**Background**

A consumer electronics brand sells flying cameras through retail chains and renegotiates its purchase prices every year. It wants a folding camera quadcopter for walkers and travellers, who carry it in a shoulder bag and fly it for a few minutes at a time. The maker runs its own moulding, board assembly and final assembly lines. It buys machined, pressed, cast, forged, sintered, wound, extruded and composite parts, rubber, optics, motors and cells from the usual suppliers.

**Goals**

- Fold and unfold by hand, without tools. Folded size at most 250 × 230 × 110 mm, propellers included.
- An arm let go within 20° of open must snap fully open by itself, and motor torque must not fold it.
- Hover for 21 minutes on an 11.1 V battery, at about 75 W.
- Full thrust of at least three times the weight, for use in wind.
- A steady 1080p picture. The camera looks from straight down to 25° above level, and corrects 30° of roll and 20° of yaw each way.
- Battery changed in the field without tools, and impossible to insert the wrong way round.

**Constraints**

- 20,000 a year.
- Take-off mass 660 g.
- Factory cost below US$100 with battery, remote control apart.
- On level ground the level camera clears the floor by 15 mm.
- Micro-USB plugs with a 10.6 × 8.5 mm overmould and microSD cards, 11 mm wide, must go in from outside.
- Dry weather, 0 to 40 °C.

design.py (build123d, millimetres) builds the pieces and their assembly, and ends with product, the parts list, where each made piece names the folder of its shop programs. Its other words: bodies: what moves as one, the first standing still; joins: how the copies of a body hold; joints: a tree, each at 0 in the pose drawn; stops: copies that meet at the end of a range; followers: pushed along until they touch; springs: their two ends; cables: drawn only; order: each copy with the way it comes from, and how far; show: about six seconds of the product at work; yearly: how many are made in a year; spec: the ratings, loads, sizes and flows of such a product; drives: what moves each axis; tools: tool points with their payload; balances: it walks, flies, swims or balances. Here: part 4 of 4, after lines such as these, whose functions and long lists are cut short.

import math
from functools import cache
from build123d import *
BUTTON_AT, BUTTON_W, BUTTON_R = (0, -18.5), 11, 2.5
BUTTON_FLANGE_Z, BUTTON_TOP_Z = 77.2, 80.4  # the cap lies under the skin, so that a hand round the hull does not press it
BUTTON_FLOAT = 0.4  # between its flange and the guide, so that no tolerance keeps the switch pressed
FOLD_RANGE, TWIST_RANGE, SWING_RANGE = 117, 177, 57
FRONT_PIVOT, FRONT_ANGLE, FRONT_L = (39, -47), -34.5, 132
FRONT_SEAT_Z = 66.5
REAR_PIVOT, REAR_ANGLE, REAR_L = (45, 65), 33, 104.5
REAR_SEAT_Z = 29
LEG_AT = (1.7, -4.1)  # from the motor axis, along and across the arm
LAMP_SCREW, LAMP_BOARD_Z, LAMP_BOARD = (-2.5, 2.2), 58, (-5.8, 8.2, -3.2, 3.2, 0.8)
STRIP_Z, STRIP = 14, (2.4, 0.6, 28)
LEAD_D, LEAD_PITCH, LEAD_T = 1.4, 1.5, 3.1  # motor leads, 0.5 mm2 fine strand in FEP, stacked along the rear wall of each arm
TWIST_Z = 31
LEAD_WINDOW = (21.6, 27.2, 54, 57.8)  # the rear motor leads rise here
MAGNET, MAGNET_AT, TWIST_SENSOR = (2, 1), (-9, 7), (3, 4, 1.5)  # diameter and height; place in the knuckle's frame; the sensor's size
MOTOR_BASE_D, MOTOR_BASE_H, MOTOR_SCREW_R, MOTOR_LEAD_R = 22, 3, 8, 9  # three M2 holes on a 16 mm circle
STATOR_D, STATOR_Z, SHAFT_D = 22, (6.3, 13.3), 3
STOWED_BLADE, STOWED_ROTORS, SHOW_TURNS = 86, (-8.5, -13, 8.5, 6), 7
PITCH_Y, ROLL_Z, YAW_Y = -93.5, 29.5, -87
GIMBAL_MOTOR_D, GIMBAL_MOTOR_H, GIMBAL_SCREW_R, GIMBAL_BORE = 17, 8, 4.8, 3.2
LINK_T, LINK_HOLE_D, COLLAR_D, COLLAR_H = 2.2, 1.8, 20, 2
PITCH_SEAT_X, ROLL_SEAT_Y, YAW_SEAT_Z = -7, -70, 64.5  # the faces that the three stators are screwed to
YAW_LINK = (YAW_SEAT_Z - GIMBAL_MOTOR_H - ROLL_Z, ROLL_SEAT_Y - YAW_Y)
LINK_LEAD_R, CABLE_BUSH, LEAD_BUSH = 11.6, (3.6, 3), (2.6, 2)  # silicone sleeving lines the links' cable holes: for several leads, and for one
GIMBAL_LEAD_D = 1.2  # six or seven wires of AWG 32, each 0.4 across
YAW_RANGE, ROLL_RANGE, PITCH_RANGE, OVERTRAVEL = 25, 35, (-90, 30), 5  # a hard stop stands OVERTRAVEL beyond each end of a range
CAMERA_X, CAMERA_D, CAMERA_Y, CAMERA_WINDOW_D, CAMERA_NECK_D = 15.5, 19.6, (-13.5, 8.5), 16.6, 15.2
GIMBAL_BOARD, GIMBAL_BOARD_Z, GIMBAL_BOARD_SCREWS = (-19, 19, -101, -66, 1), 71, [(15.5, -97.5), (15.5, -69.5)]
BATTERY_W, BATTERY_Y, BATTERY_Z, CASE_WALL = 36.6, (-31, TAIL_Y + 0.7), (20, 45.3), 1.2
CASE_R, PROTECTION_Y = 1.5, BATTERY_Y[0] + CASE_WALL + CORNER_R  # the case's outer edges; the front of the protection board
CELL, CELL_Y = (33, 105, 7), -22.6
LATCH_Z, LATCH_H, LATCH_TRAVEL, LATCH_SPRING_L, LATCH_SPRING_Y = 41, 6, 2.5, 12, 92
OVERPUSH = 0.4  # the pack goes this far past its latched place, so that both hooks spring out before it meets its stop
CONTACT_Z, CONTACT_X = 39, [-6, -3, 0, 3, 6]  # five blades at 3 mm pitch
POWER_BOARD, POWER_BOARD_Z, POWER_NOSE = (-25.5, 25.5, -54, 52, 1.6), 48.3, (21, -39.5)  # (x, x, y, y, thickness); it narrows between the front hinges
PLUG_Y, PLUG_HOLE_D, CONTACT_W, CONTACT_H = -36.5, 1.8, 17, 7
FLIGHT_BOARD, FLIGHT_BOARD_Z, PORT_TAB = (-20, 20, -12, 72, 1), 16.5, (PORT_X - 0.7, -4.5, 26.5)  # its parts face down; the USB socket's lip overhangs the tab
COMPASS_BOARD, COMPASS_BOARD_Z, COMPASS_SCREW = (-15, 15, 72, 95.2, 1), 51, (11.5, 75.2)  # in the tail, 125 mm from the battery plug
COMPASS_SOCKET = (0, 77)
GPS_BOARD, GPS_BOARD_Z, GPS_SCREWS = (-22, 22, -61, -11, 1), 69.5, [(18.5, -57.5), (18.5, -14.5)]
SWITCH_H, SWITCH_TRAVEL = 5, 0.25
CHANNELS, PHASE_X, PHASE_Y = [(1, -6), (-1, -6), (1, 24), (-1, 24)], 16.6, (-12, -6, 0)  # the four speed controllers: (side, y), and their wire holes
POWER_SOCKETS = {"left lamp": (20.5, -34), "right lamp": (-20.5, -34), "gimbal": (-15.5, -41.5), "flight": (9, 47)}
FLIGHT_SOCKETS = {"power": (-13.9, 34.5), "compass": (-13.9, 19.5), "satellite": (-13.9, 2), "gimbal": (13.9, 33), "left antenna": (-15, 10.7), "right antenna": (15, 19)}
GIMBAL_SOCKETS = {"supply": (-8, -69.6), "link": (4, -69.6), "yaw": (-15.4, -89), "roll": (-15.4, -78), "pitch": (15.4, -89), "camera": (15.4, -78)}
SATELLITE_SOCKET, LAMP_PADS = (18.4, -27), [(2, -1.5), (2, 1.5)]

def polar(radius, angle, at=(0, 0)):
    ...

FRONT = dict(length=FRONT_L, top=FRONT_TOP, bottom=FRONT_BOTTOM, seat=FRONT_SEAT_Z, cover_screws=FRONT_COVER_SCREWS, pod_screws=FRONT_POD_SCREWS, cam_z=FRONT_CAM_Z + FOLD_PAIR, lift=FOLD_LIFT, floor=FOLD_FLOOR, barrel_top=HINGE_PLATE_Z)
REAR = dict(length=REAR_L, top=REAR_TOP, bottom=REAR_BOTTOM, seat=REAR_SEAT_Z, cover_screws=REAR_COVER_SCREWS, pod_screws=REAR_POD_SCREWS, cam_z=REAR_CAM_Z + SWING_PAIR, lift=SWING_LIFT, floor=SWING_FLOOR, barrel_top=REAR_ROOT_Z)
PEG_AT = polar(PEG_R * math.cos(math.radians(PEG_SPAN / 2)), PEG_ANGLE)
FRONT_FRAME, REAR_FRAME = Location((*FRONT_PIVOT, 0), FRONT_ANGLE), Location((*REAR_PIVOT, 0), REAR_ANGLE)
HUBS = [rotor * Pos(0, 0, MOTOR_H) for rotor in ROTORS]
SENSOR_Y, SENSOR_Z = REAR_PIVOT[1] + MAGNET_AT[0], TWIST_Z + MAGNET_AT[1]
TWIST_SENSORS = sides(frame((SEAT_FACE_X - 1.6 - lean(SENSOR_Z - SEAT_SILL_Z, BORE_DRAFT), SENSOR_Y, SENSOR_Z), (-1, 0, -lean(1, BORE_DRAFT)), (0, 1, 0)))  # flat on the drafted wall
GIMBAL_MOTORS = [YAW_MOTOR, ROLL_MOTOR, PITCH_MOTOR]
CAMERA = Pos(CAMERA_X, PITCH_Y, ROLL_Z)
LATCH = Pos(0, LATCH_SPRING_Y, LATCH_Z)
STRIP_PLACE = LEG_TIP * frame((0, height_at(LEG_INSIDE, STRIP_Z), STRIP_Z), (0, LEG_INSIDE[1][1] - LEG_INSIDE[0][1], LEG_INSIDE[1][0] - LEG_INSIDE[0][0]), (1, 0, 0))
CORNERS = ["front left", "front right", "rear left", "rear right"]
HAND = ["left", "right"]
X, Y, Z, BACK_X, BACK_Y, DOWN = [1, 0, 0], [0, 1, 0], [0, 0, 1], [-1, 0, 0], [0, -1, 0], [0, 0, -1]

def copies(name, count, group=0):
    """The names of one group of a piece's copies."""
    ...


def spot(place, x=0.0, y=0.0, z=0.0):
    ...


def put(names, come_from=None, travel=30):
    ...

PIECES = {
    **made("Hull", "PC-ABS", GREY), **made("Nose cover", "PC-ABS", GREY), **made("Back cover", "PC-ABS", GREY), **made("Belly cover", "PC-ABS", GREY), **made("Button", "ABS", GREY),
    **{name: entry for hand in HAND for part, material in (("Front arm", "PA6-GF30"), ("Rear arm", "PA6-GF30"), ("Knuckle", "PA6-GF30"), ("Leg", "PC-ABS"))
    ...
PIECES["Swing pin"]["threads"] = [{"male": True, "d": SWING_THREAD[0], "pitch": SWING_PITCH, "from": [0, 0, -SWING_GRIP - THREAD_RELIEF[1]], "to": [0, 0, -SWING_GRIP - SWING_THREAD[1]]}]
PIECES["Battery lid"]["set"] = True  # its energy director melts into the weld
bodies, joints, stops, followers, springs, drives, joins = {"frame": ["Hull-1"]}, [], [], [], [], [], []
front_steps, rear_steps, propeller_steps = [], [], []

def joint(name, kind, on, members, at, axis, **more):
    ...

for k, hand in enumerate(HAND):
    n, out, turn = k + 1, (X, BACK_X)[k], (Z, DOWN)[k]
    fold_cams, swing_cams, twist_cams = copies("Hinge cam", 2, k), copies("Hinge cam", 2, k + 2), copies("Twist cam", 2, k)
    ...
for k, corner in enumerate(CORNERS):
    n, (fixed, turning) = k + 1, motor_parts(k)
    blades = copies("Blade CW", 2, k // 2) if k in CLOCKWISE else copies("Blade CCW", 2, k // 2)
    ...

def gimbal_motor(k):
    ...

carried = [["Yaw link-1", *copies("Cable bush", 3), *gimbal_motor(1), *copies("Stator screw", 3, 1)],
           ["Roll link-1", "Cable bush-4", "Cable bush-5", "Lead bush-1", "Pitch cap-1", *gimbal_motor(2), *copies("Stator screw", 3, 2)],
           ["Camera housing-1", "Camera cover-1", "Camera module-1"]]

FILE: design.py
for k, (name, on, axis, travel) in enumerate([("yaw", "frame", Z, [-YAW_RANGE, YAW_RANGE]), ("roll", "gimbal yaw", Y, [-ROLL_RANGE, ROLL_RANGE]), ("pitch", "gimbal roll", BACK_X, list(PITCH_RANGE))]):
    joint(f"gimbal {name}", "hinge", on, carried[k] + [f"Gimbal motor rotor-{k + 1}", *copies("Rotor screw", 3, k)], spot(GIMBAL_MOTORS[k]), axis, range=travel)
    drives.append({"joint": f"gimbal {name}", "by": [f"Gimbal motor stator-{k + 1}", f"Gimbal motor rotor-{k + 1}"], "rated": 0.003, "peak": 0.006, "speed": 90})

BATTERY_OUT = BATTERY_Y[1] - BATTERY_Y[0] + 3
joint("battery", "slide", "frame", ["Battery case-1", "Battery lid-1", *copies("Cell", 3), "Cell pad-1", "Protection board-1", "Battery socket-1", "Latch spring-1"], [0, BATTERY_Y[1], CONTACT_Z], Y,
      range=[-OVERPUSH, BATTERY_OUT], comes_out=True, after={f"{hand} latch": LATCH_TRAVEL for hand in HAND}, holds_by=["Battery latch-1", "Hull-1"])
stops.append({"joint": "battery", "at": -OVERPUSH, "between": ["Battery case-1", "Battery tray-1"]})
for k, hand in enumerate(HAND):
    joint(f"{hand} latch", "slide", "battery", [f"Battery latch-{k + 1}"], spot(LATCH), (BACK_X, X)[k], range=[0, LATCH_TRAVEL])
    stops += [{"joint": f"{hand} latch", "at": at, "between": [f"Battery latch-{k + 1}", "Battery case-1"]} for at in (0, LATCH_TRAVEL)]
springs.append({"copy": "Latch spring-1", "from": ["right latch", spot(LATCH, x=-LATCH_SPRING_L / 2)], "to": ["left latch", spot(LATCH, x=LATCH_SPRING_L / 2)]})
joint("button", "slide", "frame", ["Button-1", "Switch plunger-1"], [*BUTTON_AT, BUTTON_TOP_Z], DOWN, range=[-BUTTON_FLOAT, SWITCH_TRAVEL],
      holds_by=["Switch plunger-1", "Switch body-1"])  # the button only lies on the plunger, and floats up without it
stops += [{"joint": "button", "at": -BUTTON_FLOAT, "between": ["Button-1", "Nose cover-1"]}, {"joint": "button", "at": SWITCH_TRAVEL, "between": ["Switch plunger-1", "Switch body-1"]}]

joins += [*([pad_name, "Hull-1", "glue"] for pad_name in copies("Foot pad", 6)[2:]),
          *([damper_name, holder, "snap"] for damper_name in copies("Damper", 4) for holder in ("Hull-1", "Gimbal plate-1")),
          *([name, holder, "glue"] for holder, *parts in carried[:2] for name in parts if "bush" in name), ["Tail lens-1", "Back cover-1", "glue"], ["Bay pad-1", "Battery tray-1", "glue"],
          ["Pitch cap-1", "Roll link-1", "glue"], ["Camera cover-1", "Camera housing-1", "glue"], ["Camera module-1", "Camera housing-1", "glue"],
          ["Battery lid-1", "Battery case-1", "weld"],  # ultrasonic
          ["Cell-1", "Battery case-1", "glue"], ["Cell-2", "Cell-1", "glue"], ["Cell-3", "Cell-2", "glue"], ["Cell pad-1", "Cell-3", "glue"],
          ["Protection board-1", "Battery case-1", "glue"], ["Battery socket-1", "Battery case-1", "glue"], ["Battery plug-1", "Power board-1", "solder"],
          *([part, "Flight board-1", "solder"] for part in ("Video chip-1", "Flow camera-1", "Sonar-1", "Sonar-2")), ["Heat sink-1", "Video chip-1", "glue"],
          ["Patch antenna-1", "Satellite board-1", "solder"], ["Switch body-1", "Satellite board-1", "solder"]]

order = [
    put("Hull-1"), put(copies("Foot pad", 6)[2:], DOWN),
    {"group": "flight board", "steps": [put("Flight board-1"), put(["Video chip-1", "Flow camera-1", "Sonar-1", "Sonar-2"], DOWN), put("Heat sink-1", DOWN)]},
    {"group": "tray", "steps": [put("Battery tray-1"), put("Bay pad-1", Y)]},
    put("@flight board", Z, 80), put("@tray", Z, 80), put(copies("Tray screw", 4), Z, 80),
    {"group": "rear arms", "steps": [put("Twist seat-1"), put(copies("Twist sensor", 2), DOWN), *rear_steps, put("Compass board-1", Z), put(copies("Compass screw", 2), Z)]}, put("@rear arms", Z, 60), put(copies("Seat screw", 4), Z, 60),
    *front_steps,
    {"group": "power board", "steps": [put("Power board-1"), put("Battery plug-1", DOWN), put("Board deck-1", Y, 100)]}, put("@power board", Z, 50), put(copies("Deck screw", 4), Z),
    # the gimbal is built, wired and tried on the bench, and hangs on three screws
    {"group": "gimbal", "steps": [
        put([*gimbal_motor(0), "Gimbal motor rotor-1"]),
        {"group": "yaw link", "steps": [put("Yaw link-1"), put("Cable bush-1", Z, 5), put(copies("Cable bush", 3)[1:], BACK_Y), put([*gimbal_motor(1), "Gimbal motor rotor-2"], BACK_Y), put(copies("Stator screw", 3, 1), Y)]},
        put("@yaw link", DOWN, 50), put(copies("Rotor screw", 3, 0), DOWN),
        {"group": "roll link", "steps": [put("Roll link-1"), put("Cable bush-4", Y, 5), put(["Cable bush-5", "Lead bush-1"], X)]}, put("@roll link", BACK_Y), put(copies("Rotor screw", 3, 1), BACK_Y),
        put([*gimbal_motor(2), "Gimbal motor rotor-3"], X), put(copies("Stator screw", 3, 2), BACK_X), put("Pitch cap-1", BACK_X),
        put("Camera housing-1", X, 45), put(copies("Rotor screw", 3, 2), X), put("Camera module-1", X), put("Camera cover-1", X)]},
    put(copies("Damper", 4), Z), put("Gimbal plate-1", Z), put("@gimbal", DOWN, 60), put(copies("Stator screw", 3, 0), Z), put("Gimbal board-1", Z), put(copies("Gimbal board screw", 4), Z),
    {"group": "satellite board", "steps": [put("Satellite board-1"), put("Patch antenna-1", Z), put(["Switch body-1", "Switch plunger-1"], Z)]},
    {"group": "nose cover", "steps": [put("Nose cover-1"), put("Button-1", DOWN), put("@satellite board", DOWN), put(copies("Satellite screw", 4), DOWN)]},
    {"group": "back cover", "steps": [put("Back cover-1"), put("Tail lens-1", BACK_Y, 6)]},
    put("@back cover", Z, 50), put(copies("Ear screw", 4), Z), put("@nose cover", Z, 50), put(copies("Nose screw", 4), DOWN),
    put("Belly cover-1", DOWN), put(copies("Belly screw", 4), DOWN), *propeller_steps,  # the belly closes last, over the flight board's plugs
    {"group": "battery", "steps": [put("Battery case-1"), *(put(name, Z) for name in (*copies("Cell", 3), "Cell pad-1", "Protection board-1", "Battery socket-1")),
                                   {"group": "latches", "steps": [put("Battery latch-1"), put("Latch spring-1", BACK_X), put("Battery latch-2", BACK_X)]}, put("@latches", Z), put("Battery lid-1", Z)]},
    {**put("@battery", Y, BATTERY_OUT), "aside": {"Battery latch-1": [-LATCH_TRAVEL, 0, 0], "Battery latch-2": [LATCH_TRAVEL, 0, 0]}},
]


def lead(d, finish, *stretches):
    """A cable along stretches of (body, corners), with each corner rounded to a little over three diameters."""
    corners = [(body, Vector(*point)) for body, points in stretches for point in points]
    ways = [(b - a).normalized() for (_, a), (_, b) in zip(corners, corners[1:])]
    through = [(*corners[0], ways[0])]
    for (body, corner), before, after in zip(corners[1:], ways, ways[1:]):
        reach = 3.15 * d * math.tan(math.radians(before.get_angle(after)) / 2)
        through += [(body, corner - before * reach, before), (body, corner + after * reach, after)] if reach > 0.2 else [(body, corner, (before + after).normalized())]
    through.append((*corners[-1], ways[-1]))
    return {"d": d, "finish": finish, "through": [[body, [round(v, 3) for v in at], [round(v, 4) for v in heading]] for body, at, heading in through]}


def handed(side, points, place=Location()):
    """Points of the left side, given in place, in the product's frame on this side."""
    return [(side * x, y, z) for x, y, z in (spot(place, *point) for point in points)]


def winding_start(arm, k):
    """Lead k leaves the stator, drops through the pod's floor and turns toward the root."""
    s = arm["length"] - MOTOR_LEAD_R + 0.2 + (k - 1) * LEAD_PITCH
    return [(s, 0, arm["seat"] + STATOR_Z[0] - 1.5), (s, 0, arm["seat"] - 4.6 - k * LEAD_PITCH)]


def phase_hole(channel, k, height):
    """Down from height into the wire hole of a half bridge; hole 0 is the nearest to its arm."""
    side, y = CHANNELS[channel]
    holes = sorted((y + side * v for v in PHASE_Y), reverse=channel > 1)
    return [(side * PHASE_X, holes[k], height), (side * PHASE_X, holes[k], POWER_TOP)]


def flight_plug(name):
    """Round the flight board's edge into a socket on its underside."""
    x, y = FLIGHT_SOCKETS[name]
    return [(-math.copysign(24.5, x), y, 13.8), (-x - math.copysign(2.9 * ("antenna" not in name), x), y, 13.8)]


def power_plug(name, height, dx=0.0):
    x, y = POWER_SOCKETS[name]
    return [(x + dx, y, height), (x + dx, y, POWER_TOP + 4.2)]


def front_root(side, hand, z):
    """Along the arm's rear wall, out of its notch, round the barrel and in through the pocket wall."""
    return [(f"front {hand} fold", handed(side, [(106, LEAD_T, z - 3.6), (88, LEAD_T, z), (41, LEAD_T, z), (31, 1.8, z), (9.6, 1.7, z), (7.4, 8.2, z)], FRONT_FRAME)), ("frame", handed(side, [(36, -36.5, z)]))]


def yaw_rise(name, reach, back_y, x, y):
    """From a socket at the gimbal board's side, in a loop under the board and down the hollow yaw shaft."""
    socket_x, socket_y = GIMBAL_SOCKETS[name]
    side, z = math.copysign(1, socket_x), GIMBAL_BOARD_Z - 1.5
    return ("frame", [(socket_x + side * 2.9, socket_y, GIMBAL_PLUG_Z), (side * reach, socket_y, GIMBAL_PLUG_Z), (side * reach, back_y, z), (x, YAW_Y + y, z), (x, YAW_Y + y, YAW_SEAT_Z)])


# Supply: VBAT, 11.1 V (12.6 V charged), 45 A at most from the three cells through the fused protection board and the blade connector (both 50 A) to the power board.
#   +5V, 0.85 A of 2 A, from a converter on the power board, which the button starts and the flight controller holds on: speed controllers, lamps, twist sensors, flight board.
#   GIMBAL, 5 V, 1.4 A of 2 A, from a second converter with its own fuse and current limit, through two contacts a pole; a fault in the gimbal leaves +5V standing.
#   +3V3, 2 A, from a converter on the flight board (controller, sensors, video module, card, satellite and compass boards) and one on the gimbal board (controller, Hall sensors, camera).
# Lift motors: three half bridges each on the power board, and a shunt by which each controller holds its motor to 10.8 A, or 0.09 N m. No encoder: the back-EMF gives the position.
#   Three 0.5 mm2 leads, coloured by phase, run through the arm and its hinge and are soldered into the board from above.
#   Black, brown and grey go to W, V and U at front left and rear right, and to U, V and W at the other two, so that diagonal rotors turn alike.
# Gimbal motors, 0.4 A peak each: a three-phase driver and a timer each on the gimbal board; a seven-way lead with the sine and cosine Hall lines. Each axis homes on its stops at power-up.
# Camera and its inertial sensor: a six-way lead through all three shafts to the gimbal board; the video goes on to the flight board in the gimbal link.
#   The gimbal's wires are threaded with their crimped contacts, which then go into the plugs; the 20 in the yaw shaft fill a third of it.
# Satellite receiver and power button: the six-way satellite link. Compass and the red and green status lamps: the six-way compass link.
#   Inertial sensor, barometer, flow camera, sonars and card socket are soldered to the flight board, whose plugs are reached through the belly.
# Front lamps, 15 mA each, switched by the flight controller: a pair through each front arm. Radio: a coaxial lead from each front leg.
# Twist sensors: Hall switches on +5V, soldered into the power board from above and read through the flight link; closed means open arm.
#   The firmware arms the bridges only when both are closed, and ignores them while the motors run.
# Stop: the firmware disarms the bridges, and drops their +5V on a long press of the button.
BLACK_WIRE, RED_WIRE, FOIL = "black rubber", "#a02020 plastic", "#b8862f plastic"
PHASE_WIRES = (BLACK_WIRE, "#6b4a2f plastic", "#77787c plastic")
POWER_TOP, GIMBAL_PLUG_Z = POWER_BOARD_Z + POWER_BOARD[4], GIMBAL_BOARD_Z + GIMBAL_BOARD[4] + 1.6
ANTENNA_WAYS = [[(24.5, FLIGHT_SOCKETS["left antenna"][1], 24), *flight_plug("left antenna")],
                [(-24, PORT_TAB[2] + 2, 21), (-24, PORT_TAB[2] + 2, 13.8), (-FLIGHT_SOCKETS["right antenna"][0], FLIGHT_SOCKETS["right antenna"][1], 13.8)]]  # the right one passes behind the ports
cables = []
for n, (side, hand) in enumerate(zip((1, -1), HAND)):
    for k in range(3):
        z = 69.6 - k * LEAD_PITCH
        cables.append(lead(LEAD_D, PHASE_WIRES[k], (f"front {hand} fold", handed(side, [*winding_start(FRONT, k), (116, 0.6, FRONT_SEAT_Z - 4.6 - k * LEAD_PITCH)], FRONT_FRAME)), *front_root(side, hand, z),
                           ("frame", [*handed(side, [(27, -35.5, z), (21, -29, z - 7)]), *phase_hole(n, 2 - k, z - 10)])))
        y, z, x, over = REAR_PIVOT[1] + PEG_AT[0], TWIST_Z + PEG_AT[1] + (1 - k) * LEAD_PITCH, LEAD_WINDOW[0] + 1.3 + k * LEAD_PITCH, 57 + (2 - k) * LEAD_PITCH
        rise_y = (LEAD_WINDOW[2] + LEAD_WINDOW[3]) / 2
        cables.append(lead(LEAD_D, PHASE_WIRES[k], (f"rear {hand} swing", handed(side, [*winding_start(REAR, k), (84, 0, REAR_SEAT_Z - 4.6 - k * LEAD_PITCH), (52, LEAD_T, z + 3), (30, LEAD_T, z - 2), (15, LEAD_T, z), (6.6, 8.6, z)], REAR_FRAME)),
                           (f"rear {hand} twist", handed(side, [(41, y, z), (x, y, z)])),
                           ("frame", [*handed(side, [(x, y, 20.2), (x, rise_y, 20.2), (x, rise_y, over)]), *phase_hole(n + 2, 2 - k, over)])))
    cables.append(lead(0.7, BLACK_WIRE, ("frame", [*handed(side, [(-1, -1, TWIST_SENSOR[2])], TWIST_SENSORS[0]),  # up beside the motor leads
                                                   *handed(side, [(26, 54.6, SENSOR_Z + 1), (26, 54.6, POWER_TOP + 2.6), (23, 49.6, POWER_TOP + 2.6), (23, 49.6, POWER_TOP)])])))
    for k, (s, t) in enumerate(LAMP_PADS):
        z, pad = 65.4 - 0.8 * k, (FRONT_L + s, LAMP_SCREW[1] + t)
        cables.append(lead(0.7, BLACK_WIRE, (f"front {hand} fold", handed(side, [(*pad, LAMP_BOARD_Z + LAMP_BOARD[4]), (*pad, 62.2 - 0.9 * k), (FRONT_L - 7, LEAD_T, 62.2 - 0.9 * k), (114, LEAD_T + 0.3, 60 - 0.9 * k)], FRONT_FRAME)),
                           *front_root(side, hand, z), ("frame", [*handed(side, [(28, -37.5, z)]), *power_plug(f"{hand} lamp", z - 4, side * (k - 0.5))])))
    up_the_leg = handed(side, [(0, -STRIP[1], STRIP[2])], STRIP_PLACE) + handed(side, [(FRONT_L + LEG_AT[0], LEG_AT[1] + 1, 56.8), (FRONT_L - 14, LEAD_T, 57)], FRONT_FRAME)
    cables.append(lead(0.8, BLACK_WIRE, (f"front {hand} fold", up_the_leg), *front_root(side, hand, 63.8),
                       ("frame", [*handed(side, [(28.6, -35, 63.8), (27.4, -30, 46), (24.5, -10, 26)]), *ANTENNA_WAYS[n]])))

(link_x, link_y), (supply_x, supply_y) = GIMBAL_SOCKETS["link"], GIMBAL_SOCKETS["supply"]
satellite_z = GPS_BOARD_Z + GPS_BOARD[4] + 1.6
satellite_way = [(SATELLITE_SOCKET[0] + 2.9, SATELLITE_SOCKET[1], satellite_z), (28.6, SATELLITE_SOCKET[1], satellite_z), (28.6, -14, 66), (8, -2, 64), (8, 8, 64), (28.6, 2, 62), (28.6, 2, 46), *flight_plug("satellite")]
compass_z, compass_y = COMPASS_BOARD_Z + COMPASS_BOARD[4] + 4.2, FLIGHT_SOCKETS["compass"][1]
cables += [
    lead(0.8, FOIL, ("frame", [*power_plug("flight", 62)[::-1], (27.8, FLIGHT_SOCKETS["power"][1], 62), *flight_plug("power")])),
    lead(0.8, FOIL, ("frame", satellite_way)),  # its loop lets the nose cover lie beside the hull
    lead(0.8, FOIL, ("frame", [(*COMPASS_SOCKET, compass_z), (*COMPASS_SOCKET, 63), (0, 36, 66), (27.8, compass_y, 65), *flight_plug("compass")])),
    lead(0.8, FOIL, ("frame", [(link_x, link_y + 2.9, GIMBAL_PLUG_Z), (link_x, -63.5, GIMBAL_PLUG_Z), (link_x, -63.5, 62.5), (-4, -52, 62), (-27.6, -29, 58.5), (-27.6, -16, 44), (-24.5, FLIGHT_SOCKETS["gimbal"][1], 24), *flight_plug("gimbal")])),
    *(lead(0.8, finish, ("frame", [(supply_x - dx, supply_y + 2.9, GIMBAL_PLUG_Z), (supply_x - dx, -63.5, GIMBAL_PLUG_Z), (supply_x - dx, -63.5, 66 + dx / 1.2), *power_plug("gimbal", 64 + dx / 1.2, dx)]))
      for dx, finish in zip((-1.5, -0.5, 0.5, 1.5), (RED_WIRE, RED_WIRE, BLACK_WIRE, BLACK_WIRE)))]

yaw_x, yaw_y = GIMBAL_SOCKETS["yaw"]
base_z, over_z, behind_y, pitch_x = YAW_SEAT_Z - LINK_T / 2, ROLL_Z + YAW_LINK[0] - 6, ROLL_SEAT_Y + LINK_T + 4, PITCH_SEAT_X - LINK_T - 3.9
(roll_dx, roll_dy), (pitch_dx, pitch_dy), (camera_dx, camera_dy) = (polar(0.72, angle) for angle in (90, -30, 210))  # three leads side by side in the yaw shaft
to_pitch = lambda x, y: ("gimbal yaw", [(x, YAW_Y + y, over_z), (x, behind_y, over_z), (x, behind_y, ROLL_Z + x), (0, ROLL_SEAT_Y, ROLL_Z + x)])
cables += [
    lead(GIMBAL_LEAD_D, BLACK_WIRE, ("frame", [(yaw_x - 2.9, yaw_y, GIMBAL_PLUG_Z), (-32.5, yaw_y, GIMBAL_PLUG_Z), (-32.5, YAW_Y, base_z), (-GIMBAL_MOTOR_D / 2, YAW_Y, base_z)])),
    lead(GIMBAL_LEAD_D, BLACK_WIRE, yaw_rise("roll", 24, -85.5, roll_dx, roll_dy),
         ("gimbal yaw", [(0, YAW_Y + roll_dy, over_z + 1.3), (0, ROLL_SEAT_Y - 3, over_z + 1.3), (0, ROLL_SEAT_Y - 3, ROLL_Z + GIMBAL_MOTOR_D / 2)])),
    lead(GIMBAL_LEAD_D, BLACK_WIRE, yaw_rise("pitch", 23.5, -81.5, pitch_dx, pitch_dy), to_pitch(pitch_dx, pitch_dy),
         ("gimbal roll", [(0, -82.6, ROLL_Z + pitch_dx), (PITCH_SEAT_X + 2.6, PITCH_Y + GIMBAL_MOTOR_D / 2, ROLL_Z + pitch_dx)])),
    lead(GIMBAL_LEAD_D, BLACK_WIRE, yaw_rise("camera", 27, -85.5, camera_dx, camera_dy), to_pitch(camera_dx, camera_dy),
         ("gimbal roll", [(0, -82.3, ROLL_Z + camera_dx), (pitch_x, PITCH_Y + LINK_LEAD_R, ROLL_Z), (pitch_x, PITCH_Y, ROLL_Z), (PITCH_SEAT_X, PITCH_Y, ROLL_Z)]),
         ("gimbal pitch", [(CAMERA_X - 11, PITCH_Y, ROLL_Z), (CAMERA_X - 7, PITCH_Y + 1, ROLL_Z)]))]

board_y = PROTECTION_Y + 1
for side, finish in ((-1, RED_WIRE), (1, BLACK_WIRE)):  # each cell's two tabs, and the straps from the protection board to the socket
    cables += [lead(0.3, "aluminium", ("battery", [(side * 13.5, CELL_Y, BATTERY_Z[0] + CASE_WALL + (k + 0.5) * CELL[2]), (side * 13.5, board_y, 25 + 4.5 * k)])) for k in range(3)]
    cables.append(lead(0.6, finish, ("battery", [(side * 4.5, board_y, 32.5), (side * 4.5, board_y + 2.8, 32.5), (side * 4.5, board_y + 2.8, CONTACT_Z - CONTACT_H / 2)])))

spin = lambda turns: {f"{corner} rotor": 360 * turns for corner in CORNERS}
both = lambda name, value: {name.format(hand): value for hand in HAND}


def stow(end):
    """The blades of the front or rear propellers, laid back along their arms."""
    moves = {}
    for k, corner in enumerate(CORNERS):
        if corner.startswith(end):
            fold = STOWED_BLADE * (1, -1)[k % 2]
            moves.update({f"{corner} rotor": 360 * SHOW_TURNS + STOWED_ROTORS[k], f"{corner} blade 1": fold, f"{corner} blade 2": -fold})
    return moves


product = {
    "name": "C-Fly F803 folding camera quadcopter",
    "yearly": 20000,
    "pieces": PIECES, "bodies": bodies, "joins": joins, "joints": joints, "stops": stops, "followers": followers, "springs": springs,
    "drives": drives, "cables": cables, "order": order,
    "tools": [{"on": "Camera module-1", "at": spot(CAMERA, y=CAMERA_Y[0]), "payload_kg": 0}],  # it carries nothing but its own camera
    "balances": True,
    "show": [{"move": {**spin(2), "gimbal pitch": -90}, "seconds": 1.1, "steady": True},
             {"move": {**spin(4), "gimbal pitch": -20, "gimbal yaw": 25, "gimbal roll": -25}, "seconds": 1.1, "steady": True},
             {"move": {**spin(6), "gimbal pitch": 20, "gimbal yaw": -25, "gimbal roll": 25}, "seconds": 1.1, "steady": True},
             {"move": {**spin(SHOW_TURNS), "gimbal pitch": 0, "gimbal yaw": 0, "gimbal roll": 0}, "seconds": 0.8, "steady": True},
             {"move": {**stow("front"), **both("rear {} twist", TWIST_RANGE)}, "seconds": 0.9},
             {"move": stow("rear"), "seconds": 0.4},
             {"move": both("rear {} swing", SWING_RANGE), "seconds": 0.4},
             {"move": both("front {} fold", FOLD_RANGE), "seconds": 0.7}],
    "spec": {"grams": 660, "volts": 11.1, "watts": 75, "run_hours": 0.35,
             "loads": [{"on": f"Hub-{k + 1}", "newtons": 6.5, "way": Z, "at": spot(place)} for k, place in enumerate(HUBS) if k % 2 == 0]},  # thrust at 9000 rpm; the right side is alike
}
